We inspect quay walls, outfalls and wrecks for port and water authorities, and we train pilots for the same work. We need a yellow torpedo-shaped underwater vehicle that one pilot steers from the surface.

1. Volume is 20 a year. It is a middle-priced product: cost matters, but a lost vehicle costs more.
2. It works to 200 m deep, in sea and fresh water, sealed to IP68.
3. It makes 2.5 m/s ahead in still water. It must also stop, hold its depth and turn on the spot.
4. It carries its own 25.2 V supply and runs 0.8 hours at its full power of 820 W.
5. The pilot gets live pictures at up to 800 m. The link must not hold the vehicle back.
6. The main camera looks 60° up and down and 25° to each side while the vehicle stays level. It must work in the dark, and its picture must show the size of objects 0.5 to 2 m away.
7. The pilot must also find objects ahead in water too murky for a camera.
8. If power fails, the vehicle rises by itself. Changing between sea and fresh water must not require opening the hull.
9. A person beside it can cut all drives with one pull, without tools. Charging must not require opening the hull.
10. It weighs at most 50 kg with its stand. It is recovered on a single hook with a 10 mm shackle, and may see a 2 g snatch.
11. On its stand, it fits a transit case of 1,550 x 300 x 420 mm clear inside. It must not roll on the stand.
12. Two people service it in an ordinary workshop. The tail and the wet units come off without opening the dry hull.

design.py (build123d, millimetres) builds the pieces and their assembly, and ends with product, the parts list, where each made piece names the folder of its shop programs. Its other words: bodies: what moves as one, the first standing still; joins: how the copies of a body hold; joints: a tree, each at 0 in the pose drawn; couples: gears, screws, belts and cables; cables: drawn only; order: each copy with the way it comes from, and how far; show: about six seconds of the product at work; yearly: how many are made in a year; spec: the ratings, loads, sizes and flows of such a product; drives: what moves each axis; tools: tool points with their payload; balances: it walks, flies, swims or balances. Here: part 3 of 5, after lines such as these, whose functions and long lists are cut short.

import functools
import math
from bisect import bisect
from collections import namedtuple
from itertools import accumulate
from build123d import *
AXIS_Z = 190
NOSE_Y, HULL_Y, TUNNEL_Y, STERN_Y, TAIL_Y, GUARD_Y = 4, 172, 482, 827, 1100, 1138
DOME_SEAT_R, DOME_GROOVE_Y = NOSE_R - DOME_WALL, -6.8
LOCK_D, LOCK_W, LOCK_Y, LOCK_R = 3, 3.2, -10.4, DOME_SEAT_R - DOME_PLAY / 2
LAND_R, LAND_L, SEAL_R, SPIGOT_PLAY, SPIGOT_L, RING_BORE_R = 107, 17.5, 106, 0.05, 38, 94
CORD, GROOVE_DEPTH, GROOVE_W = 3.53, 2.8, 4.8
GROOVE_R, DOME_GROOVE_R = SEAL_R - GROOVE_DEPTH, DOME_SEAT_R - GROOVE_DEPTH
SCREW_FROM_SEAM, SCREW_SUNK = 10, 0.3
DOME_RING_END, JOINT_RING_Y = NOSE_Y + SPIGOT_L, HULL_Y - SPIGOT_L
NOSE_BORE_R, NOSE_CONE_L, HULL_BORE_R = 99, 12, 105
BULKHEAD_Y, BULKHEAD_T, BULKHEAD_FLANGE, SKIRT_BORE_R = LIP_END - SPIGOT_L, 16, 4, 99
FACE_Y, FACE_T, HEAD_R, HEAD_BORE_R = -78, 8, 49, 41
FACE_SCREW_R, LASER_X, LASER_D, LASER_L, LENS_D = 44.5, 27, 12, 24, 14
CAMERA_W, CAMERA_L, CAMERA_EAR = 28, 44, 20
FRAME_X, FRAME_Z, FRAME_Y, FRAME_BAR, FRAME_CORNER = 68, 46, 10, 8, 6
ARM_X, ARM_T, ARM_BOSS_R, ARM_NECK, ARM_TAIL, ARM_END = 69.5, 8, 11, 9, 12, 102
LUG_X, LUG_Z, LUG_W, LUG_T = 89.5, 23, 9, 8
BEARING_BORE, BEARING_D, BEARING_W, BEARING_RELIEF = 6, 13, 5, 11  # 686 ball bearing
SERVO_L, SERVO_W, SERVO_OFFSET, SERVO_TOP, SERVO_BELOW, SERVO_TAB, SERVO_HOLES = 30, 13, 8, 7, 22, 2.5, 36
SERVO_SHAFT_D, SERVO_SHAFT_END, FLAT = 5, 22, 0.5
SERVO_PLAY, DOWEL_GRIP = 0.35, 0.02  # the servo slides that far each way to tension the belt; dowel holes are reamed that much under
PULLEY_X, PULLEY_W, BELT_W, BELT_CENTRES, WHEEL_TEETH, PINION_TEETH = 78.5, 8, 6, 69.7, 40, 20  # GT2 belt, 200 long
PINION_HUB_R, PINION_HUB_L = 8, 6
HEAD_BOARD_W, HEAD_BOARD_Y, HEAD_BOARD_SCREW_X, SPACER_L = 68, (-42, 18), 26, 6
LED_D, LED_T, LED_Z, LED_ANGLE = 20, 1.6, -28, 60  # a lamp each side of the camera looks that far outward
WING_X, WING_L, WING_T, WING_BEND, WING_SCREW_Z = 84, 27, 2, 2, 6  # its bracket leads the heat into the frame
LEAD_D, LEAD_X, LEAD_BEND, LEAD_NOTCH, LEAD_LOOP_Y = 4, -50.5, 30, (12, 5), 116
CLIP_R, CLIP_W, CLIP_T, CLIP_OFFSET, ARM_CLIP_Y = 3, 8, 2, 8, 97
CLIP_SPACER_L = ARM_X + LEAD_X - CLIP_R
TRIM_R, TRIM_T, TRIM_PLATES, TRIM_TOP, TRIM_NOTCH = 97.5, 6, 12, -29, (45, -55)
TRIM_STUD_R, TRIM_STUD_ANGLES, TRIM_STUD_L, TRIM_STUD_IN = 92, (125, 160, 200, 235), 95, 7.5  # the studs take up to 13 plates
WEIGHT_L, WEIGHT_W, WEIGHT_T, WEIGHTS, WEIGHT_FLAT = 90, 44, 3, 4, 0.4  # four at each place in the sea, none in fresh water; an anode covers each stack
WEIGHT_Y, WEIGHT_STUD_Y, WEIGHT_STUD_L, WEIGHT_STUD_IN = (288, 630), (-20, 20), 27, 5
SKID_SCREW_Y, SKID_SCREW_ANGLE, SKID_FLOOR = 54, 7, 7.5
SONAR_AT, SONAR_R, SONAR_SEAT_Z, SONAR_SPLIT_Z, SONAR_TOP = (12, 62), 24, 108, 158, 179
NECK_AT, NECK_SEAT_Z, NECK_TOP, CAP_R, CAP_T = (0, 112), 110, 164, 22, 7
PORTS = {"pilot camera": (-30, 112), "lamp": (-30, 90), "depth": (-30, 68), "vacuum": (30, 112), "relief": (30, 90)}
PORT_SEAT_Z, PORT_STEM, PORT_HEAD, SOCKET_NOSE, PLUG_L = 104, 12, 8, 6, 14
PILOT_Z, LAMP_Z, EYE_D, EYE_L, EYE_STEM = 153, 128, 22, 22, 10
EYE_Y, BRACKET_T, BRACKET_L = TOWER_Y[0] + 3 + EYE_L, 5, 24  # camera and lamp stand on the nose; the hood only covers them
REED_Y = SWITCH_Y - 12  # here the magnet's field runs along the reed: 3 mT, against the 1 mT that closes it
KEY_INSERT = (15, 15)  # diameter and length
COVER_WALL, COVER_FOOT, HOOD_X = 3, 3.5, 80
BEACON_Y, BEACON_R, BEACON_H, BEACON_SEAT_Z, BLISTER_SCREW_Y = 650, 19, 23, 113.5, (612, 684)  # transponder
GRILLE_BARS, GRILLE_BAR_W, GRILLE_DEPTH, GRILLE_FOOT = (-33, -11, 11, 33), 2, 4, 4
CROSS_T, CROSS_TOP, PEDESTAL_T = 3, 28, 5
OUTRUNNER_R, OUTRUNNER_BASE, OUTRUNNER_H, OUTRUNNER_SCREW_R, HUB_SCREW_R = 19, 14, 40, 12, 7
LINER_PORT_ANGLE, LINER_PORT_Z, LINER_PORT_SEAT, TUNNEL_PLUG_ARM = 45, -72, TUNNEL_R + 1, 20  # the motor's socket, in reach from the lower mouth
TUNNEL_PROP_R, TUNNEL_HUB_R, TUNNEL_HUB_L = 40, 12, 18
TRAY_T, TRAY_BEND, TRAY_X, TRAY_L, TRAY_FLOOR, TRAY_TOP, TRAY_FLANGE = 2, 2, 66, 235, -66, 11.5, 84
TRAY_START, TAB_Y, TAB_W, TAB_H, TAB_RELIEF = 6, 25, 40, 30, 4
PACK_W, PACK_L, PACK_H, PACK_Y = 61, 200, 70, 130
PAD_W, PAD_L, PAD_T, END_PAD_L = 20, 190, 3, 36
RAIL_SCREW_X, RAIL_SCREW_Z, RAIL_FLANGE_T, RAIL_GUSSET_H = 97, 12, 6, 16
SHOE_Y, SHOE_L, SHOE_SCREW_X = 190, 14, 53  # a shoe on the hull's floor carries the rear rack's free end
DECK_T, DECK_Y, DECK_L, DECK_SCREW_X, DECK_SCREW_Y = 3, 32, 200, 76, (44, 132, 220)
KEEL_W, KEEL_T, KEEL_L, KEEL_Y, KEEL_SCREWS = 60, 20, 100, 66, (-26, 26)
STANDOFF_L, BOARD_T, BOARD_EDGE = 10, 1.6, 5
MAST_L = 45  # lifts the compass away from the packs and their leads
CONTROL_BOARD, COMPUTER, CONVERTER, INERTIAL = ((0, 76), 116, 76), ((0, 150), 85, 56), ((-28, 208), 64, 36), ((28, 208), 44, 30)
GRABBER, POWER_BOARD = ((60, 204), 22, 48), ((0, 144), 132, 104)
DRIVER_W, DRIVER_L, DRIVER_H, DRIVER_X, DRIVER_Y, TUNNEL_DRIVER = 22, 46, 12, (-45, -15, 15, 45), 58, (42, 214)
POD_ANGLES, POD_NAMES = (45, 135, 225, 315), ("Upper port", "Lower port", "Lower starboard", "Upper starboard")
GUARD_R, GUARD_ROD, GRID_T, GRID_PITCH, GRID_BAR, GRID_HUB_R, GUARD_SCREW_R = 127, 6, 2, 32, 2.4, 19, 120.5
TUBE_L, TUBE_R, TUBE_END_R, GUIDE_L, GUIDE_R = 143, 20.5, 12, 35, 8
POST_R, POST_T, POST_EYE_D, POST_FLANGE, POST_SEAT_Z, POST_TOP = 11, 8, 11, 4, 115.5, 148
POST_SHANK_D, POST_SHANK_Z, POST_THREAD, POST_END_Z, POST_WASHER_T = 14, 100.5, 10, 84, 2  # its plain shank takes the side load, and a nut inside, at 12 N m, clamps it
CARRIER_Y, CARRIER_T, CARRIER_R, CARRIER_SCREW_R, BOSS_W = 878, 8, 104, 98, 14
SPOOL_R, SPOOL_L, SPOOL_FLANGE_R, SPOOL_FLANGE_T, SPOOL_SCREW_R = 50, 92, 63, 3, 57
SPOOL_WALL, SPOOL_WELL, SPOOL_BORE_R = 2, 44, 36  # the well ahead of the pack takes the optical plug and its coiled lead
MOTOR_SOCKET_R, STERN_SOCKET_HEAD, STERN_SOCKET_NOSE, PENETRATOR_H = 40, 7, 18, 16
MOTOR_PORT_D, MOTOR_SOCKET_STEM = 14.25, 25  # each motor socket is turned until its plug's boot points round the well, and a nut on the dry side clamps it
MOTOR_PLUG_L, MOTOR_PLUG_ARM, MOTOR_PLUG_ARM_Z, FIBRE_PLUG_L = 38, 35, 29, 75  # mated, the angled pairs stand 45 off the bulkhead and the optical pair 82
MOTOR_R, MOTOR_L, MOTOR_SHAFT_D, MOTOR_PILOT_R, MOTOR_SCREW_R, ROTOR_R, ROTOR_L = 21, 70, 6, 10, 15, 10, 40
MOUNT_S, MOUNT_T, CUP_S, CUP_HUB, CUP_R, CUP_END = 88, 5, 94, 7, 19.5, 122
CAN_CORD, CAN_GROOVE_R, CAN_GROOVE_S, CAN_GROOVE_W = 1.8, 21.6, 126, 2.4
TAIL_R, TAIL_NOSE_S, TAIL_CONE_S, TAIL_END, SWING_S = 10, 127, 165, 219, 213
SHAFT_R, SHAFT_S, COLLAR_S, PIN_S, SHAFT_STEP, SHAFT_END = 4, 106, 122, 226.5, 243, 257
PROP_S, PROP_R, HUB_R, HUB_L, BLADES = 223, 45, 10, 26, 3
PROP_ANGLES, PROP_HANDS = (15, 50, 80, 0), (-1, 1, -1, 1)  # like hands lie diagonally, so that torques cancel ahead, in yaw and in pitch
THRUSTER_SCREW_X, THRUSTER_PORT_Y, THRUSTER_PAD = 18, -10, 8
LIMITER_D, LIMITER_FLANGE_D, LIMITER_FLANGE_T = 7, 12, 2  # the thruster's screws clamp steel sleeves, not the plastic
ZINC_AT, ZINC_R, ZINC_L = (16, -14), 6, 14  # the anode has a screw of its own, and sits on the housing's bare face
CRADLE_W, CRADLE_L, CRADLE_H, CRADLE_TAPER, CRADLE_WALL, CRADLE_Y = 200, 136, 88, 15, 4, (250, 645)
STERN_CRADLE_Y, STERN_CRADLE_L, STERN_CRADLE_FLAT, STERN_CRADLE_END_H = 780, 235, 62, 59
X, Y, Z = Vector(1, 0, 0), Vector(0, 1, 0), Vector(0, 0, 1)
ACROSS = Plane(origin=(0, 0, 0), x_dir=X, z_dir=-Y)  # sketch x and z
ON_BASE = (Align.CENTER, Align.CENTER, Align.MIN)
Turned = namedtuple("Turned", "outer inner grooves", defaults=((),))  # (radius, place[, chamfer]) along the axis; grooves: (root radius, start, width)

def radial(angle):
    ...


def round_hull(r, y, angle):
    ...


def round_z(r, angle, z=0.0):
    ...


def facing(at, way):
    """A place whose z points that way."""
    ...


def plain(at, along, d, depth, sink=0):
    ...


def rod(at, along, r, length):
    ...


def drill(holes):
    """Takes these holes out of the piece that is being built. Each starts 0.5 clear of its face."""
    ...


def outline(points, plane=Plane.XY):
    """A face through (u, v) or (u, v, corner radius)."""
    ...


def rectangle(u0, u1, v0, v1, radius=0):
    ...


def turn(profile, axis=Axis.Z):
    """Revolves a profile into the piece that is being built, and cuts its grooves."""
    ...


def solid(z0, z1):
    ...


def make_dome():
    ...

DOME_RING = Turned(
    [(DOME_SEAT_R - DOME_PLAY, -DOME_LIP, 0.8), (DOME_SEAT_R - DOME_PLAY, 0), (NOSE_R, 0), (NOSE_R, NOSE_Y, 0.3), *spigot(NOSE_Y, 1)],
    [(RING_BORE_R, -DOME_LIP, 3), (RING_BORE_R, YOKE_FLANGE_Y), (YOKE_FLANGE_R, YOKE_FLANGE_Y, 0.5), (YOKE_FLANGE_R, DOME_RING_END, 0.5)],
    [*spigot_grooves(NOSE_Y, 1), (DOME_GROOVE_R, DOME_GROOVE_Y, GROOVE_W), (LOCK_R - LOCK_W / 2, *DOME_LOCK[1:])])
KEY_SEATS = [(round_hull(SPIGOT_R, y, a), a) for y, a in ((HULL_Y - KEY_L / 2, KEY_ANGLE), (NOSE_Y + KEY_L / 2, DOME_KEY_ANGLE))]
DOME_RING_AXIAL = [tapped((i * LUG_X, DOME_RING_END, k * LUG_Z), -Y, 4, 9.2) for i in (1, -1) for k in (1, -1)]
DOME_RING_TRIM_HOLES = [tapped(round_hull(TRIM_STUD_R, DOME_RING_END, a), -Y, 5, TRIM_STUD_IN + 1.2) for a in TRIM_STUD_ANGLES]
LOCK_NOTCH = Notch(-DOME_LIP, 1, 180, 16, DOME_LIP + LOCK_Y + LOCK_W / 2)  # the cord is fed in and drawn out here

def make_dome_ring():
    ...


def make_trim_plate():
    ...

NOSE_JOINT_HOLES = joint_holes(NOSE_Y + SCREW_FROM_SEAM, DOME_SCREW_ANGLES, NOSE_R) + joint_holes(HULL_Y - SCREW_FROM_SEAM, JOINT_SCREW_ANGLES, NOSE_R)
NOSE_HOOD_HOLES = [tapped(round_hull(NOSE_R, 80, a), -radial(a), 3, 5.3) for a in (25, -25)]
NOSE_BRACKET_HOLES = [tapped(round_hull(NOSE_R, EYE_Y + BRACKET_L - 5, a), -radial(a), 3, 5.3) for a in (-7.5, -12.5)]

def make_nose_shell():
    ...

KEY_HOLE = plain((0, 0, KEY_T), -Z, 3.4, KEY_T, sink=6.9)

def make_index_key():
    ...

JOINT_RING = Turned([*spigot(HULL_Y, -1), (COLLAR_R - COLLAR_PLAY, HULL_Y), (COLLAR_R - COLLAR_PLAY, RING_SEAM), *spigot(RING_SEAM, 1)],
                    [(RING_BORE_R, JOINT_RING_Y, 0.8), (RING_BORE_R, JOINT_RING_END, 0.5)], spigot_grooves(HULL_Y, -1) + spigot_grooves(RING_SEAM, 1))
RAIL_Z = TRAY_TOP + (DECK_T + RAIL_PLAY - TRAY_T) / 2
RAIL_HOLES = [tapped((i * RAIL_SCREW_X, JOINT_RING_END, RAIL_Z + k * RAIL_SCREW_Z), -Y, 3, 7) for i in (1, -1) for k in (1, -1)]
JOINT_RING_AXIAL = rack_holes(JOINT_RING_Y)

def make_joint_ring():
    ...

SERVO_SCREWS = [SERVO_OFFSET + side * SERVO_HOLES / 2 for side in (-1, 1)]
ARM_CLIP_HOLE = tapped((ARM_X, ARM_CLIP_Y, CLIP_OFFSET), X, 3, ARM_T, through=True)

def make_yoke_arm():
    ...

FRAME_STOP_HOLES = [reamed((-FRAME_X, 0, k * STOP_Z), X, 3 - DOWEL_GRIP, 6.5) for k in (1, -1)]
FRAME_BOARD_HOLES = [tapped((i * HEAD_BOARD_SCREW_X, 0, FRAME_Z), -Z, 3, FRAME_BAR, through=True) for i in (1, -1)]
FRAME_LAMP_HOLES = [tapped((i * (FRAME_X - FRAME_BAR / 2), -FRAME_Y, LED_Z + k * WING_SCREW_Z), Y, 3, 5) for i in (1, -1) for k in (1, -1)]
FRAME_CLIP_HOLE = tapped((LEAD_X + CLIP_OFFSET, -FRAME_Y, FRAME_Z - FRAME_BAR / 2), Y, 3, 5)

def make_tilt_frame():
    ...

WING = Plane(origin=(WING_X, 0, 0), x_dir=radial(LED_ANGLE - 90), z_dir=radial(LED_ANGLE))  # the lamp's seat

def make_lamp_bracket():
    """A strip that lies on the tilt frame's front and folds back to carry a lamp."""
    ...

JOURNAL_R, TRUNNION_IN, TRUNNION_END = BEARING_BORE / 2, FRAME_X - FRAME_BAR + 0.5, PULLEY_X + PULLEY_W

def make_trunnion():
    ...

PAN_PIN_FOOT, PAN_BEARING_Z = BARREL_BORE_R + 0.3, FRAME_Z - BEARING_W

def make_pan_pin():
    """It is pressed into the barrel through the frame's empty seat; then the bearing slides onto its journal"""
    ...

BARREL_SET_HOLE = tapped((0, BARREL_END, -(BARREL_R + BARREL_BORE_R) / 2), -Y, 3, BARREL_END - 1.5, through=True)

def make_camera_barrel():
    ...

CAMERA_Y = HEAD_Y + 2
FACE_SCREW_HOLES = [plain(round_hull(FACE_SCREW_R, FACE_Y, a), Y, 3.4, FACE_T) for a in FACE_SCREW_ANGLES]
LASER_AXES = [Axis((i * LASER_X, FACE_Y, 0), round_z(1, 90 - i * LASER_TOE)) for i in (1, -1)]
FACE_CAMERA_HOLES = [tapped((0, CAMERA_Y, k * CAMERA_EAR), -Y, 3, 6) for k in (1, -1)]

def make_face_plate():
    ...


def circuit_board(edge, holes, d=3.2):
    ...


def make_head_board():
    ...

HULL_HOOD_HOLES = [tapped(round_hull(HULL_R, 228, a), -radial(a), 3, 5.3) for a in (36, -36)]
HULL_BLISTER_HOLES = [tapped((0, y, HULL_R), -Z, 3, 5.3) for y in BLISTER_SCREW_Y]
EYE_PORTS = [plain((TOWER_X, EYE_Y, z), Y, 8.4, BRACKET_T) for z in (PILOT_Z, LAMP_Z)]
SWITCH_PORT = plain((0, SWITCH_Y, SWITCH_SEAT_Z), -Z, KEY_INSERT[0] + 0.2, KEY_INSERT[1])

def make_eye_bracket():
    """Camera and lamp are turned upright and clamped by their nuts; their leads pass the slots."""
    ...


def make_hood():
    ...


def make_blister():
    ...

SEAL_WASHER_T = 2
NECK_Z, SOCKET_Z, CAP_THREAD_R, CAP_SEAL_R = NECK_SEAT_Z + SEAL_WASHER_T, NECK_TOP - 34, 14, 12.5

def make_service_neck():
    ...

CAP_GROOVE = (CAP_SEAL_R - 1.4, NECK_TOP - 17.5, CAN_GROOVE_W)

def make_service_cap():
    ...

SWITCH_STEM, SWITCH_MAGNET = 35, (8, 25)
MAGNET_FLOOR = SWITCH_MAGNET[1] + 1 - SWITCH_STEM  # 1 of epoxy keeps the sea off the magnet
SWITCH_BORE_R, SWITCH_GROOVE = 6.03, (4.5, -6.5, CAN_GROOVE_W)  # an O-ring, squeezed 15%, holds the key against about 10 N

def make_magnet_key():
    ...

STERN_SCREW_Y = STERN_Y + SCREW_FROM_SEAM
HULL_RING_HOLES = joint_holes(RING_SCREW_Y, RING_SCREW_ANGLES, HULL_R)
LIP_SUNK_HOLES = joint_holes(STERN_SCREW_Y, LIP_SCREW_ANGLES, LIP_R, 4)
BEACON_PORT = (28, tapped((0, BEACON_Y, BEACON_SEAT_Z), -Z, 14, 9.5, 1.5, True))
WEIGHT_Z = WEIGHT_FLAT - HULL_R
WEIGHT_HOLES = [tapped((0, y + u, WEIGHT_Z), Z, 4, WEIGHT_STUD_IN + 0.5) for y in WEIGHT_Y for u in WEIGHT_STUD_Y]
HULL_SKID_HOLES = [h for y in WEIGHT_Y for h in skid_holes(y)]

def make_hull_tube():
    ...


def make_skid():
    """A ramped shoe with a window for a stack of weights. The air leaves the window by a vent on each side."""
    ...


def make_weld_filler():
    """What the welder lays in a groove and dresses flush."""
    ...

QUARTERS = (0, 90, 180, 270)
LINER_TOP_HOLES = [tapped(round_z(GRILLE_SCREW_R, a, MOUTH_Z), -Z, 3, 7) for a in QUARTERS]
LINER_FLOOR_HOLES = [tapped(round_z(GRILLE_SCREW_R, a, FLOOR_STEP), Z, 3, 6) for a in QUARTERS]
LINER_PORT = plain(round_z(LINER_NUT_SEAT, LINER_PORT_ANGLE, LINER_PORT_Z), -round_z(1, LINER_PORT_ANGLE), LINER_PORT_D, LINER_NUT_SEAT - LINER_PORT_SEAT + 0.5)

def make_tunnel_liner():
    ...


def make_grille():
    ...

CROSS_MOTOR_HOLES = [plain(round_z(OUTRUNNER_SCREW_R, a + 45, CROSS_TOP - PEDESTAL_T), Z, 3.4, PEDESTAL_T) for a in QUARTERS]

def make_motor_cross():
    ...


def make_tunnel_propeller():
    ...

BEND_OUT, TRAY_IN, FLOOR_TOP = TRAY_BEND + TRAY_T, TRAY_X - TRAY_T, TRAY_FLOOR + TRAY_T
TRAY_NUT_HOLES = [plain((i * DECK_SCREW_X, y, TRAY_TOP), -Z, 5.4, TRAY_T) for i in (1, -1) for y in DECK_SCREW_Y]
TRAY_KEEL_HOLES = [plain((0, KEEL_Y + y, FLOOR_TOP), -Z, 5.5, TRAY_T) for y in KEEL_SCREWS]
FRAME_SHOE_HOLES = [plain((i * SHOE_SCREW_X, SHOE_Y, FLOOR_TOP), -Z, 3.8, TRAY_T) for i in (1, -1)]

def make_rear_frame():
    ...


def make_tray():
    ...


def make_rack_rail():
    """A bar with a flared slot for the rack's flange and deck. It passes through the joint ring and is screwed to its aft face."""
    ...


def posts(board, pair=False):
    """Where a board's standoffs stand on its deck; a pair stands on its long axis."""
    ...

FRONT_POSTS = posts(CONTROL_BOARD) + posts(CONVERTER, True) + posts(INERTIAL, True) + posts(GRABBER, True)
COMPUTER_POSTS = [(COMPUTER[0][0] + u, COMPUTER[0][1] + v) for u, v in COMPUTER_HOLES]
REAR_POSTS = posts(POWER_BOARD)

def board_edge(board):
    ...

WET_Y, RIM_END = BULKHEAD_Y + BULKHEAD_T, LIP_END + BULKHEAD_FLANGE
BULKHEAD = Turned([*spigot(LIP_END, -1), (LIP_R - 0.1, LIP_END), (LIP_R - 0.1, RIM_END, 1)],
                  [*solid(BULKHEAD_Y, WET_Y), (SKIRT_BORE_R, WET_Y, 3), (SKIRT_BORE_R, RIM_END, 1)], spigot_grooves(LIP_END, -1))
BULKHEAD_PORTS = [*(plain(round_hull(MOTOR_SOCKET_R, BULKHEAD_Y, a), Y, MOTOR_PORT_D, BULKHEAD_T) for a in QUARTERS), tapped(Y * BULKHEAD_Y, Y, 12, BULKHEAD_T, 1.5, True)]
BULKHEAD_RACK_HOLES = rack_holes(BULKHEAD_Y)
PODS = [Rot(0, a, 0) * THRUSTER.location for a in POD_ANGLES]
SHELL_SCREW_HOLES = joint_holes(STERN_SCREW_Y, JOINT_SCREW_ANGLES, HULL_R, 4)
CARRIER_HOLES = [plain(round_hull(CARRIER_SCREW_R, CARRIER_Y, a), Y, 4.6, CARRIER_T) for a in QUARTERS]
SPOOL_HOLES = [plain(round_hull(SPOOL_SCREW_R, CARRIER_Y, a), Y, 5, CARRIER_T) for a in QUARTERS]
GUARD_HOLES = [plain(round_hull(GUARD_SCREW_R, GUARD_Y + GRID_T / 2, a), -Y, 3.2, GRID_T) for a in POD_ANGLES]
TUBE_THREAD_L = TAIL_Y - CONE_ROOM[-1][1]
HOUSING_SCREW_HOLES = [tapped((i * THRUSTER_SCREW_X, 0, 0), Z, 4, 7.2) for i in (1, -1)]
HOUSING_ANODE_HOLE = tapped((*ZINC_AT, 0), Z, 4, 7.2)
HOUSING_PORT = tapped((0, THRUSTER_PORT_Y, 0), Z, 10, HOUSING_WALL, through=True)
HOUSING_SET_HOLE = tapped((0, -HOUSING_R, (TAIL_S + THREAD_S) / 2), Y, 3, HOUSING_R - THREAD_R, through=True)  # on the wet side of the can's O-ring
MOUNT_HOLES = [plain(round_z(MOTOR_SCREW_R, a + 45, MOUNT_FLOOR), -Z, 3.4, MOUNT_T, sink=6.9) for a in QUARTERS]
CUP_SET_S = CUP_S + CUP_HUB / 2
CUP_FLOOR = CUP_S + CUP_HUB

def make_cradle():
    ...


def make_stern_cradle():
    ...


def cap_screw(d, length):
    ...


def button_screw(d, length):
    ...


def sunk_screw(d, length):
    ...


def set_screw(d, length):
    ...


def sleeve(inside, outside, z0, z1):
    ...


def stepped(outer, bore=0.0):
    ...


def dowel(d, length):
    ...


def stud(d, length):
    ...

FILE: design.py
def hexagon(flats, z0, z1):
    with BuildSketch(Plane.XY.offset(z0)) as sketch:
        RegularPolygon(flats / 2, 6, major_radius=False)
    return Solid.extrude(sketch.sketch.face(), Z * (z1 - z0))


def nut(d, flats, height, collar=0.0):
    with BuildPart() as part:
        add(hexagon(flats, 0, height))
        if collar:
            add(Solid.make_cone(0.47 * flats, 0.4 * flats, collar, Plane.XY.offset(height)))
        drill([plain((0, 0, 0), Z, d, height + collar)])
    return part.part


def o_ring(root_r, cord):
    return Solid.make_torus(root_r + cord / 2, cord / 2)


def make_locking_cord():
    end = Plane(origin=round_hull(LOCK_R, LOCK_Y, LOCK_NOTCH.angle + 1), z_dir=radial(LOCK_NOTCH.angle + 91))
    with BuildPart() as cord:
        with BuildSketch(end):
            Circle(LOCK_D / 2)
        revolve(axis=Axis.Y, revolution_arc=358)
    return cord.part


def belly_plate():
    with BuildPart() as plate:
        with BuildSketch():
            SlotOverall(WEIGHT_L, WEIGHT_W, rotation=90)
        extrude(amount=WEIGHT_T)
        drill([plain((0, y, 0), Z, 4.5, WEIGHT_T) for y in WEIGHT_STUD_Y])
    return plate.part


def port_fitting(nose, bore):
    """An M10 bulkhead fitting with a hexagon head over its own O-ring."""
    top = PORT_HEAD + nose
    with BuildPart() as part:
        turn(Turned([(5, -PORT_STEM, 0.8), (5, PORT_HEAD), (5.5, PORT_HEAD), (5.5, top, 1)], [(bore, -PORT_STEM), (bore, top)]))
        add(hexagon(16, 0, PORT_HEAD).cut(rod((0, 0, 0), Z, 4.5, PORT_HEAD)))
    return part.part


def wet_socket(d, head, nose=SOCKET_NOSE, stem=PORT_STEM):
    """A wet-mate bulkhead socket over its own O-ring. Its nose is 2 wider than its stem, and takes the plug's locking sleeve."""
    with BuildPart() as part:
        turn(Turned([(d / 2, -stem, 0.8), (d / 2, head), (d / 2 + 1, head), (d / 2 + 1, head + nose, 0.5)], solid(-stem, head + nose)))
        add(hexagon(d + 6, 0, head))
    return part.part


PLUG_ARM_Z = PLUG_L - 5.5


def wet_plug(d, arm=0):
    """The plug for such a socket; with an arm, its lead leaves along x."""
    r, floor = d / 2 + 3, SOCKET_NOSE + 0.5
    with BuildPart() as part:
        turn(Turned([(r, 0, 0.5), (r, PLUG_L, 0.8)], [(d / 2 + 1, 0), (d / 2 + 1, floor), *solid(floor, PLUG_L)]))
        if arm:
            add(rod((r - 1.6, 0, PLUG_ARM_Z), X, 4, arm - r + 1.6))
    return part.part


STERN_PLUG_FLOOR = STERN_SOCKET_NOSE + 0.5


def make_motor_plug():
    """Locking sleeve, moulded body and a boot that leads off along x."""
    with BuildPart() as plug:
        turn(Turned([(11.5, 0, 0.5), (11.5, 22, 0.8), (9, 22), (9, MOTOR_PLUG_L, 1.5)], [(8, 0), (8, STERN_PLUG_FLOOR), *solid(STERN_PLUG_FLOOR, MOTOR_PLUG_L)]))
        add(Solid.make_cone(6.5, 4, MOTOR_PLUG_ARM, Plane(origin=(0, 0, MOTOR_PLUG_ARM_Z), z_dir=X)))
    return plug.part


def make_fibre_plug():
    with BuildPart() as plug:
        turn(Turned([(10.5, 0, 0.5), (10.5, 26, 0.8), (7, 26), (7, 52), (3, FIBRE_PLUG_L)], [(7, 0), (7, STERN_PLUG_FLOOR), *solid(STERN_PLUG_FLOOR, FIBRE_PLUG_L)]))
    return plug.part


def make_lead_clip():
    """A P-clip about its screw; the lead runs along y."""
    eye_at = (CLIP_OFFSET, -CLIP_W / 2, CLIP_R)
    with BuildPart() as clip:
        extrude(outline(rectangle(-CLIP_W / 2, CLIP_OFFSET - 0.5, -CLIP_W / 2, CLIP_W / 2)), CLIP_T, dir=Z)
        add(rod(eye_at, Y, CLIP_R, CLIP_W))
        drill([plain(eye_at, Y, LEAD_D, CLIP_W), plain((0, 0, 0), Z, 3.2, CLIP_T)])
    return clip.part


def make_limiter():
    return stepped([(LIMITER_D / 2, -THRUSTER_PAD, 0.3), (LIMITER_D / 2, 0), (LIMITER_FLANGE_D / 2, 0), (LIMITER_FLANGE_D / 2, LIMITER_FLANGE_T)], 2.15)


def make_key_bush():
    with BuildPart() as bush:
        turn(Turned([(KEY_INSERT[0] / 2, -KEY_INSERT[1]), (KEY_INSERT[0] / 2, 0)], [(SWITCH_BORE_R, -KEY_INSERT[1]), (SWITCH_BORE_R, -1.5), (SWITCH_BORE_R + 0.5, 0)]))
    return bush.part


def make_mast():
    with BuildPart() as mast:
        add(hexagon(5.5, 0, MAST_L))
        add(rod((0, 0, 0), -Z, 1.5, 6))
        drill([plain((0, 0, MAST_L), -Z, 3, 7)])
    return mast.part


def make_servo_case():
    body = (SERVO_OFFSET - SERVO_L / 2, SERVO_OFFSET + SERVO_L / 2)
    with BuildPart() as case:
        extrude(outline(rectangle(*body, -SERVO_W / 2, SERVO_W / 2, 2.5), Plane.XY.offset(-SERVO_BELOW)), SERVO_BELOW + SERVO_TOP, dir=Z)
        extrude(outline(rectangle(body[0] - 6, body[1] + 6, -SERVO_W / 2, SERVO_W / 2, 2)), SERVO_TAB, dir=-Z)
        drill([plain((u, 0, 0), -Z, 2.5 + 2 * SERVO_PLAY, SERVO_TAB) for u in SERVO_SCREWS] + [plain((0, 0, SERVO_TOP), -Z, SERVO_SHAFT_D + 0.06, 10)])
    return case.part


def flatted_shaft(d, z0, z1, flat_from):
    with BuildPart() as shaft:
        turn(Turned([(d / 2, z0), (d / 2, z1, 0.3)], solid(z0, z1)))
        extrude(outline(rectangle(-d, d, d / 2 - FLAT, d), Plane.XY.offset(flat_from)), z1 - flat_from, dir=Z, mode=Mode.SUBTRACT)
    return shaft.part


def make_servo_output():
    return flatted_shaft(SERVO_SHAFT_D, SERVO_TOP - 9.8, SERVO_SHAFT_END, SERVO_TOP + 2)


PINION_SET_Z = PULLEY_W + PINION_HUB_L / 2


def pulley_r(teeth):
    return round(teeth / math.pi - 0.25, 2)  # GT2: 2 mm pitch


def pulley(teeth, bore, hub=False):
    r, flange = pulley_r(teeth), (PULLEY_W - BELT_W) / 2 - 0.2
    end = [(PINION_HUB_R, PULLEY_W - flange), (PINION_HUB_R, PULLEY_W + PINION_HUB_L)] if hub else [(r + 1.5, PULLEY_W - flange), (r + 1.5, PULLEY_W)]
    screw_r, screw_z = (PINION_HUB_R, PINION_SET_Z) if hub else (r, PULLEY_W / 2)
    with BuildPart() as part:
        turn(Turned([(r + 1.5, 0), (r + 1.5, flange), (r, flange), (r, PULLEY_W - flange), *end], [(bore / 2 + 0.01, 0), (bore / 2 + 0.01, end[-1][1])]))
        drill([plain((0, screw_r, screw_z), -Y, 3, screw_r)])
    return part.part


def make_tilt_belt():
    def loop(more):
        r0, r1 = pulley_r(WHEEL_TEETH) + more, pulley_r(PINION_TEETH) + more
        s = (r0 - r1) / BELT_CENTRES
        c = math.sqrt(1 - s * s)
        a, b, d, e = (r0 * s, r0 * c), (BELT_CENTRES + r1 * s, r1 * c), (BELT_CENTRES + r1 * s, -r1 * c), (r0 * s, -r0 * c)
        return Face(Wire([Edge.make_line(a, b), Edge.make_three_point_arc(b, (BELT_CENTRES + r1, 0), d), Edge.make_line(d, e), Edge.make_three_point_arc(e, (-r0, 0), a)]))
    with BuildPart() as belt:
        extrude(loop(0.9), BELT_W, dir=Z)
        extrude(loop(0), BELT_W, dir=Z, mode=Mode.SUBTRACT)
    return belt.part


def make_camera():
    with BuildPart() as camera:
        front = ACROSS.offset(-CAMERA_Y)
        extrude(outline(rectangle(-CAMERA_W / 2, CAMERA_W / 2, -CAMERA_W / 2, CAMERA_W / 2, 3), front), CAMERA_L, dir=Y)
        extrude(outline(rectangle(-6, 6, -CAMERA_EAR - 4, CAMERA_EAR + 4, 3), front), 3, dir=Y)
        add(rod((0, CAMERA_Y, 0), -Y, LENS_D / 2, FACE_T + 1))
        drill([plain(h.at, Y, 3.4, 3) for h in FACE_CAMERA_HOLES] + [plain((0, FACE_Y + 1, 0), Y, LENS_D - 4, 1)])
    return camera.part

def make_laser():
    with BuildPart() as laser:
        turn(Turned([(LASER_D / 2, 0, 0.5), (LASER_D / 2, LASER_L, 0.5)], [(3.2, 0), (3.2, 3), *solid(3, LASER_L)]))
    return laser.part


SONAR_BASE_H = SONAR_SPLIT_Z - SONAR_SEAT_Z


def make_sonar_base():
    with BuildPart() as base:
        turn(Turned([(7, -11, 0.8), (7, 0), (14.5, 0), (14.5, 8), (SONAR_R, 8, 1), (SONAR_R, SONAR_BASE_H, 0.5)],
                    [*solid(-11, SONAR_BASE_H - 15), (5.03, SONAR_BASE_H - 15), (5.03, SONAR_BASE_H)]))
    return base.part


def make_sonar_head():
    with BuildPart() as head:
        top = SONAR_TOP - SONAR_SEAT_Z
        turn(Turned([(5, SONAR_BASE_H - 14.8), (5, SONAR_BASE_H + 0.2), (SONAR_R, SONAR_BASE_H + 0.2, 0.5), (SONAR_R, top, 1.5)], solid(SONAR_BASE_H - 14.8, top)))
        extrude(outline([(-4, -2), (0, -11), (4, -2)], Plane.XY.offset(top)), 0.6, dir=-Z, mode=Mode.SUBTRACT)  # the beam's mark
    return head.part


def eye(window):
    """A small underwater camera or lamp; its M8 x 1 gland points to -z."""
    with BuildPart() as part:
        turn(Turned([(4, -EYE_STEM, 0.6), (4, 0), (EYE_D / 2, 0), (EYE_D / 2, EYE_L, 1)], [*solid(-EYE_STEM, EYE_L - 1.5), (window, EYE_L - 1.5), (window + 1, EYE_L)]))
    return part.part


def make_dome_lamp():
    with BuildPart() as lamp:
        turn(Turned([(LED_D / 2, 0), (LED_D / 2, LED_T), (3.5, LED_T), (3.5, LED_T + 2, 1.2)], solid(0, LED_T + 2)))
    return lamp.part


SOCKET_TAIL = 33  # its strain relief lines the neck


def make_charge_socket():
    with BuildPart() as socket:
        turn(Turned([(7.4, -SOCKET_TAIL, 1), (7.4, -9), (8, -9), (8, 0), (11, 0), (11, 3), (9, 3), (9, 12, 0.5)], [*solid(-SOCKET_TAIL, 4), (7, 4), (7, 12)]))
    return socket.part


def hull_sensor(r, width, length, height):
    """A small block whose back follows a bore of radius r about y; it stands at the top of that bore."""
    with BuildPart() as part:
        with Locations((0, 0, -height)):
            Box(width, length, height + 1, align=ON_BASE)
        add(rod((0, -length, -r), Y, r - 0.02, 2 * length), mode=Mode.INTERSECT)
    return part.part


def make_outrunner_stator():
    with BuildPart() as stator:
        turn(Turned([(OUTRUNNER_R, 0, 0.5), (OUTRUNNER_R, OUTRUNNER_BASE, 0.5), (14.5, OUTRUNNER_BASE), (14.5, OUTRUNNER_H - 8)], [(3.03, 0), (3.03, OUTRUNNER_H - 8)]))
        drill([plain((h.at.X, h.at.Y, 0), Z, 3, 7) for h in CROSS_MOTOR_HOLES])
    return stator.part


def make_outrunner_rotor():
    with BuildPart() as rotor:
        turn(Turned([(OUTRUNNER_R, OUTRUNNER_BASE + 1), (OUTRUNNER_R, OUTRUNNER_H, 3)],
                    [(15, OUTRUNNER_BASE + 1), (15, OUTRUNNER_H - 7.8), *solid(OUTRUNNER_H - 7.8, OUTRUNNER_H)]))
        add(rod((0, 0, 1), Z, 3, OUTRUNNER_H + 3))
        drill([plain((0, i * HUB_SCREW_R, OUTRUNNER_H), -Z, 3, 7) for i in (1, -1)])
    return rotor.part


MOTOR_S, ROTOR_S = MOUNT_S - MOTOR_L, MOUNT_S - (MOTOR_L + ROTOR_L) / 2


def make_motor():
    with BuildPart() as motor:
        turn(Turned([(MOTOR_R, MOTOR_S, 1), (MOTOR_R, MOUNT_S, 0.3), (MOTOR_PILOT_R, MOUNT_S), (MOTOR_PILOT_R, MOUNT_S + 2, 0.3)],
                    [*solid(MOTOR_S, MOTOR_S + 4), (MOTOR_SHAFT_D / 2 + 0.03, MOTOR_S + 4), (MOTOR_SHAFT_D / 2 + 0.03, MOUNT_S + 2)]))
        add(rod((0, 0, ROTOR_S - 0.2), Z, ROTOR_R + 0.4, ROTOR_L + 0.4), mode=Mode.SUBTRACT)
        drill([plain((h.at.X, h.at.Y, MOUNT_S), -Z, 3, 7) for h in MOUNT_HOLES])
    return motor.part


def make_motor_rotor():
    with BuildPart() as rotor:
        add(flatted_shaft(MOTOR_SHAFT_D, MOTOR_S + 4.2, CUP_FLOOR, CUP_S))
        add(rod((0, 0, ROTOR_S), Z, ROTOR_R, ROTOR_L))
    return rotor.part


def block(width, length, height, radius):
    with BuildPart() as part:
        Box(width, length, height, align=ON_BASE)
        fillet(part.edges().filter_by(Axis.Y), radius)
    return part.part


def module(board, holes, parts, d=3.2):
    """A bought board with its larger parts: (x, y, width, length, height)."""
    with BuildPart() as part:
        add(circuit_board(board_edge(board), [(x - board[0][0], y - board[0][1]) for x, y in holes], d))
        for x, y, *size in parts:
            with Locations((x, y, BOARD_T)):
                Box(*size, align=ON_BASE)
    return part.part


def make_fibre_spool():
    with BuildPart() as spool:
        turn(Turned([(SPOOL_FLANGE_R, -SPOOL_FLANGE_T), (SPOOL_FLANGE_R, 0), (SPOOL_R, 0), (SPOOL_R, SPOOL_L, 4)],
                    [(SPOOL_R - SPOOL_WALL, -SPOOL_FLANGE_T), (SPOOL_R - SPOOL_WALL, SPOOL_WELL), (3, SPOOL_WELL), (3, SPOOL_WELL + SPOOL_WALL),
                     (SPOOL_BORE_R, SPOOL_WELL + SPOOL_WALL), (SPOOL_BORE_R, SPOOL_L)]))
        drill([plain(round_z(SPOOL_SCREW_R, a), -Z, 4.5, SPOOL_FLANGE_T) for a in QUARTERS])
    return spool.part


# ---------------------------------------------------------------- Where each copy stands in the vehicle

HOME, LIFT = Location(), Pos(0, 0, AXIS_Z)
AFT = Plane(origin=(0, 0, 0), x_dir=-X, z_dir=Y).location  # z aft, y up
TO_PORT = Plane(origin=(0, 0, 0), x_dir=-Z, z_dir=X).location  # z to port, y aft
TO_STARBOARD = Rot(0, 180, 0) * TO_PORT
TUNNEL, UPSIDE_DOWN = Pos(0, TUNNEL_Y, 0), Rot(0, 180, 0)
RACKS = FRONT_RACK, REAR_RACK = [Pos(0, JOINT_RING_Y - TRAY_T, 0), Pos(0, BULKHEAD_Y, 0) * Rot(0, 0, 180)]
DECK_TOP, BOARD_Z, HEAD_BOARD_Z = TRAY_TOP + DECK_T, TRAY_TOP + STANDOFF_L, FRAME_Z + SPACER_L
STANDOFFS = [rack * Pos(*p, TRAY_TOP) for rack, spots in zip(RACKS, (FRONT_POSTS, REAR_POSTS)) for p in spots]
COMPUTER_STANDOFFS = [FRONT_RACK * Pos(*p, TRAY_TOP) for p in COMPUTER_POSTS]
MASTS = [FRONT_RACK * Pos(*p, BOARD_Z) for p in posts(INERTIAL, True)]
KEYS = [Pos(at) * Rot(0, a, 0) * Rot(0, 0, 180 * k) for k, (at, a) in enumerate(KEY_SEATS)]
WINGS = [Plane(origin=(0, -FRAME_Y, LED_Z), x_dir=i * X, z_dir=-Y).location for i in (1, -1)]
LEDS = [wing * WING.location * Pos(WING_L - LED_D / 2, 0, 0) for wing in WINGS]
BELLY = [Pos(0, y, WEIGHT_Z) * UPSIDE_DOWN for y in WEIGHT_Y]
ON_NOSE = {name: Pos(*at, PORT_SEAT_Z) for name, at in PORTS.items()}
TUNNEL_SOCKET = TUNNEL * Plane(origin=round_z(LINER_PORT_SEAT, LINER_PORT_ANGLE, LINER_PORT_Z), x_dir=Z, z_dir=LINER_PORT.along).location
MOTOR_SOCKETS = [Plane(origin=round_hull(MOTOR_SOCKET_R, WET_Y, a), x_dir=radial(a - 90), z_dir=Y).location for a in QUARTERS]
FIBRE_SOCKET = facing(Y * WET_Y, Y)
SERVOS = [Plane(origin=(ARM_X, BELT_CENTRES, 0), x_dir=Y, z_dir=X).location, Pos(0, 0, -FRAME_Z)]
TILT_BEARINGS = [side * Pos(0, 0, ARM_X) for side in (TO_PORT, TO_STARBOARD)] + [Pos(0, 0, PAN_BEARING_Z)]
ARM_CLIP_SEAT = UPSIDE_DOWN * Plane(origin=ARM_CLIP_HOLE.at, x_dir=-Z, z_dir=-X).location
CLIPS = [Plane(origin=FRAME_CLIP_HOLE.at, x_dir=-X, z_dir=-Y).location, ARM_CLIP_SEAT * Pos(0, 0, CLIP_SPACER_L)]
POST_NUT_SEAT = facing((0, STERN_SCREW_Y, SKIRT_BORE_R), -Z)
WHEEL, PINION = TO_PORT * Pos(0, 0, PULLEY_X), SERVOS[0] * Pos(0, 0, PULLEY_X - ARM_X)
EYES = [facing(h.at, -Y) for h in EYE_PORTS]
SPUN = [pod * Rot(0, 0, 90 - a + blade) for pod, a, blade in zip(PODS, POD_ANGLES, PROP_ANGLES)]
LEAK_PROBES = [(JOINT_RING_Y + 7, RING_BORE_R), (400, HULL_BORE_R), (560, HULL_BORE_R)]
OUTRUNNER = TUNNEL * Pos(0, 0, CROSS_TOP)
PAD_SIDES = [*(Pos(i * PACK_W / 2, 0, FLOOR_TOP) for i in (1, -1)), *(Pos(i * TRAY_IN, 0, (TRAY_FLOOR + TRAY_TOP) / 2) * Rot(0, -90 * i, 0) for i in (1, -1)),
             *(Pos(i * PACK_W / 2, 0, TRAY_TOP) * UPSIDE_DOWN for i in (1, -1))]


def heads(holes, lift, frame=HOME):
    """Screws over these holes, their bearing face that far out from the holes' mouths."""
    return [frame * facing(h.at - h.along * lift, -h.along) for h in holes]


def on_flat(frame, z, r, length):
    """A set screw whose tip bears on the flat of a shaft of radius r."""
    return frame * facing((0, r - FLAT + length, z), Y)


def on_deck(rack, board):
    return [rack * Pos(*board[0], BOARD_Z)]


PLACES = {
    "Dome": [HOME], "Dome ring": [HOME], "Nose shell": [HOME], "Joint ring": [HOME], "Hull tube": [HOME], "Bulkhead": [HOME], "Stern shell": [HOME],
    "Hull O-ring": [AFT * Pos(0, 0, start + width / 2) for _, start, width in (*DOME_RING.grooves[:2], *JOINT_RING.grooves, *BULKHEAD.grooves)],
    "Dome O-ring": [AFT * Pos(0, 0, DOME_GROOVE_Y + GROOVE_W / 2)], "Locking cord": [HOME],
    "Ring screw": heads(HULL_RING_HOLES, -SCREW_SUNK), "Weld filler": [TUNNEL, TUNNEL * UPSIDE_DOWN],
    "Trim plate": [ACROSS.offset(-DOME_RING_END - k * TRIM_T).location for k in range(1, TRIM_PLATES + 1)],
    "Trim stud": heads(DOME_RING_TRIM_HOLES, TRIM_STUD_L - TRIM_STUD_IN), "Trim nut": heads(DOME_RING_TRIM_HOLES, TRIM_PLATES * TRIM_T),
    "Trim weight": [place * Pos(0, 0, k * WEIGHT_T) for k in range(WEIGHTS) for place in BELLY], "Anode": [place * Pos(0, 0, WEIGHTS * WEIGHT_T) for place in BELLY],
    "Weight stud": heads(WEIGHT_HOLES, WEIGHT_STUD_L - WEIGHT_STUD_IN), "Weight nut": heads(WEIGHT_HOLES, (WEIGHTS + 1) * WEIGHT_T),
    "Inner float": [HOME], "Outer float": [HOME], "Front float": [Rot(0, a, 0) * ACROSS.offset(-CARRIER_Y).location for a in QUARTERS],
    "Skid": [Pos(0, y, 0) for y in WEIGHT_Y], "Skid screw": heads(HULL_SKID_HOLES, SKID_FLOOR),
    "Rack rail": [Pos(0, 0, RAIL_Z) * side for side in (HOME, UPSIDE_DOWN)], "Rail screw": heads(RAIL_HOLES, RAIL_FLANGE_T),
    "Rack shoe": [REAR_RACK * Pos(0, SHOE_Y, 0)], "Shoe screw": heads(FRAME_SHOE_HOLES, 0, REAR_RACK),
    "Joint screw": heads(NOSE_JOINT_HOLES, -SCREW_SUNK),
    "Stern screw": heads(SHELL_SCREW_HOLES, -SCREW_SUNK),
    "Lip screw": heads(LIP_SUNK_HOLES, -SCREW_SUNK),
    "Index key": KEYS, "Key screw": [p for key in KEYS for p in heads([KEY_HOLE], -0.09, key)],
    "Yoke arm": [HOME, UPSIDE_DOWN], "Tilt frame": [HOME], "Camera barrel": [HOME], "Face plate": [HOME], "Camera": [HOME],
    "Arm screw": heads(DOME_RING_AXIAL, LUG_T),
    "Trunnion": [TO_PORT, TO_STARBOARD],
    "Bearing inner ring": TILT_BEARINGS, "Bearing outer ring": TILT_BEARINGS,
    "Stop pin": [facing(h.at + h.along * 6, -X) for h in FRAME_STOP_HOLES],
    "Pan pin": [HOME],
    "Lead clip": CLIPS, "Clip spacer": [ARM_CLIP_SEAT], "Clip screw": [CLIPS[0] * Pos(0, 0, CLIP_T)], "Arm clip screw": [CLIPS[1] * Pos(0, 0, CLIP_T)],
    "Servo": SERVOS, "Servo output": SERVOS,
    "Servo screw": [servo * facing((u, 0, -SERVO_TAB), -Z) for servo in SERVOS for u in SERVO_SCREWS],
    "Tilt wheel": [WHEEL], "Tilt pinion": [PINION],
    "Tilt belt": [Plane.YZ.offset(PULLEY_X + (PULLEY_W - BELT_W) / 2).location],
    "Set screw": [*(on_flat(side, FRAME_X - FRAME_BAR / 2, JOURNAL_R, 6) for side in (TO_PORT, TO_STARBOARD)), on_flat(WHEEL, PULLEY_W / 2, JOURNAL_R, 6),
                  on_flat(HOME, BARREL_SET_HOLE.at.Z, SERVO_SHAFT_D / 2, 6)],
    "Pinion set screw": [on_flat(PINION, PINION_SET_Z, SERVO_SHAFT_D / 2, 4)],
    "Face screw": heads(FACE_SCREW_HOLES, 0),
    "Camera screw": heads(FACE_CAMERA_HOLES, 3),
    "Laser": [facing(a.position, a.direction) for a in LASER_AXES],
    "Head board": [Pos(0, 0, HEAD_BOARD_Z)],
    "Board spacer": heads(FRAME_BOARD_HOLES, 0),
    "Head board screw": heads(FRAME_BOARD_HOLES, SPACER_L + BOARD_T),
    "Lamp bracket": WINGS, "Dome lamp": LEDS, "Lamp screw": heads(FRAME_LAMP_HOLES, WING_T),
    "Hood": [HOME], "Blister": [HOME],
    "Cover screw": heads(NOSE_HOOD_HOLES + HULL_HOOD_HOLES + HULL_BLISTER_HOLES + NOSE_BRACKET_HOLES, COVER_FOOT),
    "Sonar": [Pos(*SONAR_AT, SONAR_SEAT_Z)], "Sonar head": [Pos(*SONAR_AT, SONAR_SEAT_Z)],
    "Pilot camera": EYES[:1], "Lamp": EYES[1:], "Eye bracket": [HOME], "Eye nut": [facing(h.at + Y * BRACKET_T, Y) for h in EYE_PORTS], "Key insert": [Pos(SWITCH_PORT.at)],
    "Service neck": [Pos(*NECK_AT)], "Service cap": [Pos(*NECK_AT)],
    "Neck seal": [Pos(*NECK_AT, NECK_SEAT_Z)],
    "Cap O-ring": [Pos(*NECK_AT, CAP_GROOVE[1] + CAP_GROOVE[2] / 2)],
    "Charge socket": [Pos(*NECK_AT, SOCKET_Z)],
    "Depth sensor": [ON_NOSE["depth"]], "Vacuum plug": [ON_NOSE["vacuum"]], "Relief valve": [ON_NOSE["relief"]],
    "Wet socket": [ON_NOSE["pilot camera"], ON_NOSE["lamp"], TUNNEL_SOCKET],
    "Wet plug": [ON_NOSE[name] * Pos(0, 0, PORT_HEAD) for name in ("pilot camera", "lamp")], "Tunnel plug": [TUNNEL_SOCKET * Pos(0, 0, PORT_HEAD)],
    "Motor socket": MOTOR_SOCKETS, "Motor plug": [place * Pos(0, 0, STERN_SOCKET_HEAD) for place in MOTOR_SOCKETS],
    "Motor socket nut": heads(BULKHEAD_PORTS[:-1], 0), "Tunnel socket nut": heads([LINER_PORT], 0, TUNNEL),
    "Fibre socket": [FIBRE_SOCKET], "Fibre plug": [FIBRE_SOCKET * Pos(0, 0, STERN_SOCKET_HEAD)],
    "Penetrator": [pod * Pos(HOUSING_PORT.at) * UPSIDE_DOWN for pod in PODS],
    "Key O-ring": [Pos(SWITCH_PORT.at + Z * (SWITCH_GROOVE[1] + CAN_GROOVE_W / 2))],
    "Magnet key": [Pos(SWITCH_PORT.at)], "Key magnet": [Pos(SWITCH_PORT.at + Z * (MAGNET_FLOOR - SWITCH_MAGNET[1]))],
    "Reed switch": [Pos(0, REED_Y, RING_BORE_R)],
    "Leak probe": [Pos(0, y, -r) * UPSIDE_DOWN for y, r in LEAK_PROBES],
    "Transponder": [Pos(BEACON_PORT[1].at)],
    "Tunnel liner": [TUNNEL], "Motor cross": [TUNNEL], "Grille": [TUNNEL, TUNNEL * UPSIDE_DOWN],
    "Top grille screw": heads(LINER_TOP_HOLES, GRILLE_FOOT, TUNNEL),
    "Bottom grille screw": heads(LINER_FLOOR_HOLES, GRILLE_FOOT + CROSS_T, TUNNEL),
    "Tunnel motor": [OUTRUNNER], "Tunnel rotor": [OUTRUNNER],
    "Tunnel motor screw": heads(CROSS_MOTOR_HOLES, 0, TUNNEL),
    "Tunnel propeller": [OUTRUNNER * Pos(0, 0, OUTRUNNER_H)],
    "Hub screw": [OUTRUNNER * Pos(0, i * HUB_SCREW_R, OUTRUNNER_H + TUNNEL_HUB_L - 3.5) for i in (1, -1)],
    "Tray": [FRONT_RACK], "Rear frame": [REAR_RACK], "Front deck": [FRONT_RACK * Pos(0, 0, TRAY_TOP)], "Rear deck": [REAR_RACK * Pos(0, 0, TRAY_TOP)],
    "Rack screw": heads(JOINT_RING_AXIAL + BULKHEAD_RACK_HOLES, TRAY_T),
    "Clinch nut": [rack * facing(h.at - Z * TRAY_T, -Z) for rack in RACKS for h in TRAY_NUT_HOLES],
    "Deck screw": [p for rack in RACKS for p in heads(TRAY_NUT_HOLES, DECK_T, rack)],
    "Keel weight": [FRONT_RACK * Pos(0, KEEL_Y, TRAY_FLOOR)],
    "Keel screw": heads(TRAY_KEEL_HOLES, 0, FRONT_RACK),
    "Battery": [FRONT_RACK * Pos(i * PACK_W / 2, PACK_Y, FLOOR_TOP + PAD_T) for i in (1, -1)],
    "Battery pad": [FRONT_RACK * Pos(0, PACK_Y, 0) * side for side in PAD_SIDES],
    "End pad": [FRONT_RACK * Plane((0, PACK_Y + i * (PACK_L / 2 + PAD_T), TRAY_FLOOR + TAB_H - PAD_W / 2), Z, -i * Y).location for i in (1, -1)],
    "Standoff": STANDOFFS, "Mast": MASTS, "Computer standoff": COMPUTER_STANDOFFS, "Computer screw": [p * Pos(0, 0, STANDOFF_L + BOARD_T) for p in COMPUTER_STANDOFFS],
    "Board screw": [p * Pos(0, 0, STANDOFF_L + BOARD_T + MAST_L * (xy in posts(INERTIAL, True))) for p, xy in zip(STANDOFFS, FRONT_POSTS + REAR_POSTS)],
    "Control board": on_deck(FRONT_RACK, CONTROL_BOARD), "Computer": on_deck(FRONT_RACK, COMPUTER), "Fibre converter": on_deck(FRONT_RACK, CONVERTER),
    "Inertial unit": on_deck(FRONT_RACK * Pos(0, 0, MAST_L), INERTIAL), "Video grabber": on_deck(FRONT_RACK, GRABBER), "Power board": on_deck(REAR_RACK, POWER_BOARD),
    "Motor driver": [*(REAR_RACK * Pos(x, DRIVER_Y, DECK_TOP) for x in DRIVER_X), REAR_RACK * Pos(*TUNNEL_DRIVER, DECK_TOP) * Rot(0, 0, 90)],
    "Recovery post": [Pos(0, STERN_SCREW_Y, POST_SEAT_Z)], "Post washer": [POST_NUT_SEAT], "Post nut": [POST_NUT_SEAT * Pos(0, 0, POST_WASHER_T)],
    "Thruster carrier": [HOME], "Carrier screw": heads(CARRIER_HOLES, 0),
    "Fibre spool": [Pos(0, CARRIER_Y, 0) * AFT], "Spool insert": heads(SPOOL_HOLES, 0), "Spool screw": heads(SPOOL_HOLES, SPOOL_FLANGE_T),
    "Fibre tube": [Pos(0, TAIL_Y, 0) * AFT], "Fibre guide": [Pos(0, TAIL_Y + TUBE_L, 0) * AFT], "Tube nut": [facing((0, TAIL_Y - TUBE_THREAD_L, 0), -Y)],
    "Guard ring": [Pos(0, GUARD_Y, 0) * AFT], "Guard grid": [Pos(0, GUARD_Y - GRID_T / 2, 0) * AFT], "Guard screw": heads(GUARD_HOLES, 0),
    "Thruster housing": PODS, "Motor": PODS, "Motor rotor": PODS, "Motor mount": PODS, "Drive cup": PODS, "Sealing can": PODS, "Thruster tail": PODS,
    "Limiter": [p for pod in PODS for p in heads(HOUSING_SCREW_HOLES, THRUSTER_PAD, pod)],
    "Thruster screw": [p for pod in PODS for p in heads(HOUSING_SCREW_HOLES, THRUSTER_PAD + LIMITER_FLANGE_T, pod)],
    "Thruster anode": [p for pod in PODS for p in heads([HOUSING_ANODE_HOLE], 0, pod)], "Anode screw": [p for pod in PODS for p in heads([HOUSING_ANODE_HOLE], ZINC_L, pod)],
    "Motor screw": [p for pod in PODS for p in heads(MOUNT_HOLES, -0.09, pod)],
    "Cup set screw": [on_flat(pod, CUP_SET_S, MOTOR_SHAFT_D / 2, 12) for pod in PODS],
    "Tail set screw": [p for pod in PODS for p in heads([HOUSING_SET_HOLE], 0, pod)],
    "Outer magnet": [pod * Pos(0, 0, SHAFT_S) for pod in PODS], "Inner magnet": [pod * Pos(0, 0, SHAFT_S) for pod in SPUN],
    "Can O-ring": [pod * Pos(0, 0, CAN_GROOVE_S + CAN_GROOVE_W / 2) for pod in PODS],
    "Shaft bush": [pod * end for pod in PODS for end in (Pos(0, 0, TAIL_NOSE_S) * UPSIDE_DOWN, Pos(0, 0, TAIL_END))],
    "Propeller shaft": SPUN,
    "Thrust washer": [pod * Pos(0, 0, PROP_S - 1.6) for pod in SPUN],
    "Drive pin": [pod * facing((0, 7, PIN_S), -Y) for pod in SPUN],
    **{f"{name} propeller": [pod * Pos(0, 0, PROP_S)] for name, pod in zip(POD_NAMES, SPUN)},
    "Propeller nut": [pod * Pos(0, 0, PROP_S + HUB_L) for pod in SPUN],
    "Cradle": [Pos(0, y, -AXIS_Z) for y in CRADLE_Y], "Stern cradle": [Pos(0, STERN_CRADLE_Y, -AXIS_Z)],
}


def placed(name, shape):
    return [LIFT * place * shape for place in PLACES[name]]


if __name__ == "__main__":
    assembly = Compound(children=[
        *placed("Cradle", make_cradle()),  # Cradle
        *placed("Stern cradle", make_stern_cradle()),  # Stern cradle
        *placed("Hull tube", make_hull_tube()),  # Hull tube
        *placed("Joint ring", make_joint_ring()),  # Joint ring
        *placed("Ring screw", sunk_screw(5, 14)),  # Ring screw
        *placed("Nose shell", make_nose_shell()),  # Nose shell
        *placed("Dome ring", make_dome_ring()),  # Dome ring
        *placed("Dome", make_dome()),  # Dome

        *placed("Dome O-ring", o_ring(DOME_GROOVE_R, CORD)),  # Dome O-ring
        *placed("Locking cord", make_locking_cord()),  # Locking cord
        *placed("Trim plate", make_trim_plate()),  # Trim plate
        *placed("Trim stud", stud(5, TRIM_STUD_L)),  # Trim stud
        *placed("Trim nut", nut(5, 8, 4.7, 1.5)),  # Trim nut
        *placed("Skid", make_skid()),  # Skid
        *placed("Skid screw", button_screw(4, 12)),  # Skid screw
        *placed("Weight stud", stud(4, WEIGHT_STUD_L)),  # Weight stud
        *placed("Trim weight", belly_plate()),  # Trim weight
        *placed("Anode", belly_plate()),  # Anode
        *placed("Weight nut", nut(4, 7, 3.2, 1.8)),  # Weight nut
        *placed("Hull O-ring", o_ring(GROOVE_R, CORD)),  # Hull O-ring
        *placed("Joint screw", sunk_screw(5, 12)),  # Joint screw
        *placed("Index key", make_index_key()),  # Index key
        *placed("Key screw", sunk_screw(3, 10)),  # Key screw
        *placed("Yoke arm", make_yoke_arm()),  # Yoke arm
        *placed("Arm screw", cap_screw(4, 16)),  # Arm screw
        *placed("Tilt frame", make_tilt_frame()),  # Tilt frame
        *placed("Trunnion", make_trunnion()),  # Trunnion
        *placed("Bearing inner ring", sleeve(JOURNAL_R, 4.1, 0, BEARING_W)),  # Bearing inner ring
        *placed("Bearing outer ring", stepped([(BEARING_D / 2, 0, 0.3), (BEARING_D / 2, BEARING_W, 0.3)], 4.3)),  # Bearing outer ring
        *placed("Stop pin", dowel(3, 14)),  # Stop pin
        *placed("Pan pin", make_pan_pin()),  # Pan pin
        *placed("Lead clip", make_lead_clip()),  # Lead clip
        *placed("Clip spacer", sleeve(1.6, 3, 0, CLIP_SPACER_L)),  # Clip spacer
        *placed("Clip screw", cap_screw(3, 6)),  # Clip screw
        *placed("Arm clip screw", cap_screw(3, 25)),  # Arm clip screw
        *placed("Servo", make_servo_case()),  # Servo
        *placed("Servo output", make_servo_output()),  # Servo output
        *placed("Servo screw", cap_screw(2.5, 8)),  # Servo screw
        *placed("Tilt wheel", pulley(WHEEL_TEETH, BEARING_BORE)),  # Tilt wheel
        *placed("Tilt pinion", pulley(PINION_TEETH, SERVO_SHAFT_D, hub=True)),  # Tilt pinion
        *placed("Tilt belt", make_tilt_belt()),  # Tilt belt
        *placed("Set screw", set_screw(3, 6)),  # Set screw
        *placed("Pinion set screw", set_screw(3, 4)),  # Pinion set screw
        *placed("Camera barrel", make_camera_barrel()),  # Camera barrel
        *placed("Face plate", make_face_plate()),  # Face plate
        *placed("Face screw", button_screw(3, 14)),  # Face screw
        *placed("Camera", make_camera()),  # Camera
        *placed("Camera screw", cap_screw(3, 8)),  # Camera screw
        *placed("Laser", make_laser()),  # Laser
        *placed("Head board", make_head_board()),  # Head board
        *placed("Board spacer", sleeve(1.6, 3, 0, SPACER_L)),  # Board spacer
        *placed("Head board screw", cap_screw(3, 14)),  # Head board screw
        *placed("Lamp bracket", make_lamp_bracket()),  # Lamp bracket
        *placed("Dome lamp", make_dome_lamp()),  # Dome lamp
        *placed("Lamp screw", button_screw(3, 6)),  # Lamp screw
        *placed("Hood", make_hood()),  # Hood
        *placed("Blister", make_blister()),  # Blister
        *placed("Cover screw", cap_screw(3, 8)),  # Cover screw
        *placed("Sonar", make_sonar_base()),  # Sonar
        *placed("Sonar head", make_sonar_head()),  # Sonar head
        *placed("Pilot camera", eye(5)),  # Pilot camera
        *placed("Lamp", eye(8)),  # Lamp
        *placed("Eye bracket", make_eye_bracket()),  # Eye bracket
        *placed("Eye nut", nut(8, 13, 4)),  # Eye nut
        *placed("Key insert", make_key_bush()),  # Key insert
        *placed("Service neck", make_service_neck()),  # Service neck
        *placed("Neck seal", sleeve(12.2, 16, 0, SEAL_WASHER_T)),  # Neck seal
        *placed("Charge socket", make_charge_socket()),  # Charge socket
        *placed("Service cap", make_service_cap()),  # Service cap
        *placed("Cap O-ring", o_ring(CAP_GROOVE[0], CAN_CORD)),  # Cap O-ring
        *placed("Depth sensor", port_fitting(2, 0)),  # Depth sensor
        *placed("Vacuum plug", port_fitting(6, 0)),  # Vacuum plug
        *placed("Relief valve", port_fitting(7, 0)),  # Relief valve
        *placed("Penetrator", port_fitting(PENETRATOR_H - PORT_HEAD, 2.8)),  # Penetrator
        *placed("Wet socket", wet_socket(10, PORT_HEAD)),  # Wet socket
        *placed("Wet plug", wet_plug(10)),  # Wet plug
        *placed("Tunnel plug", wet_plug(10, TUNNEL_PLUG_ARM)),  # Tunnel plug
        *placed("Tunnel socket nut", nut(10, 16, 5)),  # Tunnel socket nut
        *placed("Motor socket", wet_socket(14, STERN_SOCKET_HEAD, STERN_SOCKET_NOSE, MOTOR_SOCKET_STEM)),  # Motor socket
        *placed("Motor socket nut", nut(14, 21, 7)),  # Motor socket nut
        *placed("Motor plug", make_motor_plug()),  # Motor plug
        *placed("Fibre socket", wet_socket(12, STERN_SOCKET_HEAD, STERN_SOCKET_NOSE)),  # Fibre socket
        *placed("Fibre plug", make_fibre_plug()),  # Fibre plug
        *placed("Magnet key", make_magnet_key()),  # Magnet key
        *placed("Key O-ring", o_ring(SWITCH_GROOVE[0], CAN_CORD)),  # Key O-ring
        *placed("Key magnet", stepped([(SWITCH_MAGNET[0] / 2, 0, 0.2), (SWITCH_MAGNET[0] / 2, SWITCH_MAGNET[1], 0.2)])),  # Key magnet
        *placed("Reed switch", hull_sensor(RING_BORE_R, 10, 24, 6)),  # Reed switch
        *placed("Leak probe", hull_sensor(RING_BORE_R, 14, 10, 5)),  # Leak probe
        *placed("Transponder", stepped([(7, -9, 0.8), (7, 0), (13.5, 0), (13.5, 3), (BEACON_R, 3), (BEACON_R, 12), (BEACON_R - 4, 18), (8, BEACON_H)])),  # Transponder
        *placed("Tunnel liner", make_tunnel_liner()),  # Tunnel liner
        *placed("Weld filler", make_weld_filler()),  # Weld filler
        *placed("Motor cross", make_motor_cross()),  # Motor cross
        *placed("Grille", make_grille()),  # Grille
        *placed("Top grille screw", cap_screw(3, 10)),  # Top grille screw
        *placed("Bottom grille screw", cap_screw(3, 12)),  # Bottom grille screw
        *placed("Tunnel motor", make_outrunner_stator()),  # Tunnel motor
        *placed("Tunnel rotor", make_outrunner_rotor()),  # Tunnel rotor
        *placed("Tunnel motor screw", cap_screw(3, 10)),  # Tunnel motor screw
        *placed("Tunnel propeller", make_tunnel_propeller()),  # Tunnel propeller
        *placed("Hub screw", cap_screw(3, 20)),  # Hub screw
        *placed("Tray", make_tray()),  # Tray
        *placed("Rear frame", make_rear_frame()),  # Rear frame
        *placed("Rack rail", make_rack_rail()),  # Rack rail
        *placed("Rail screw", cap_screw(3, 12)),  # Rail screw
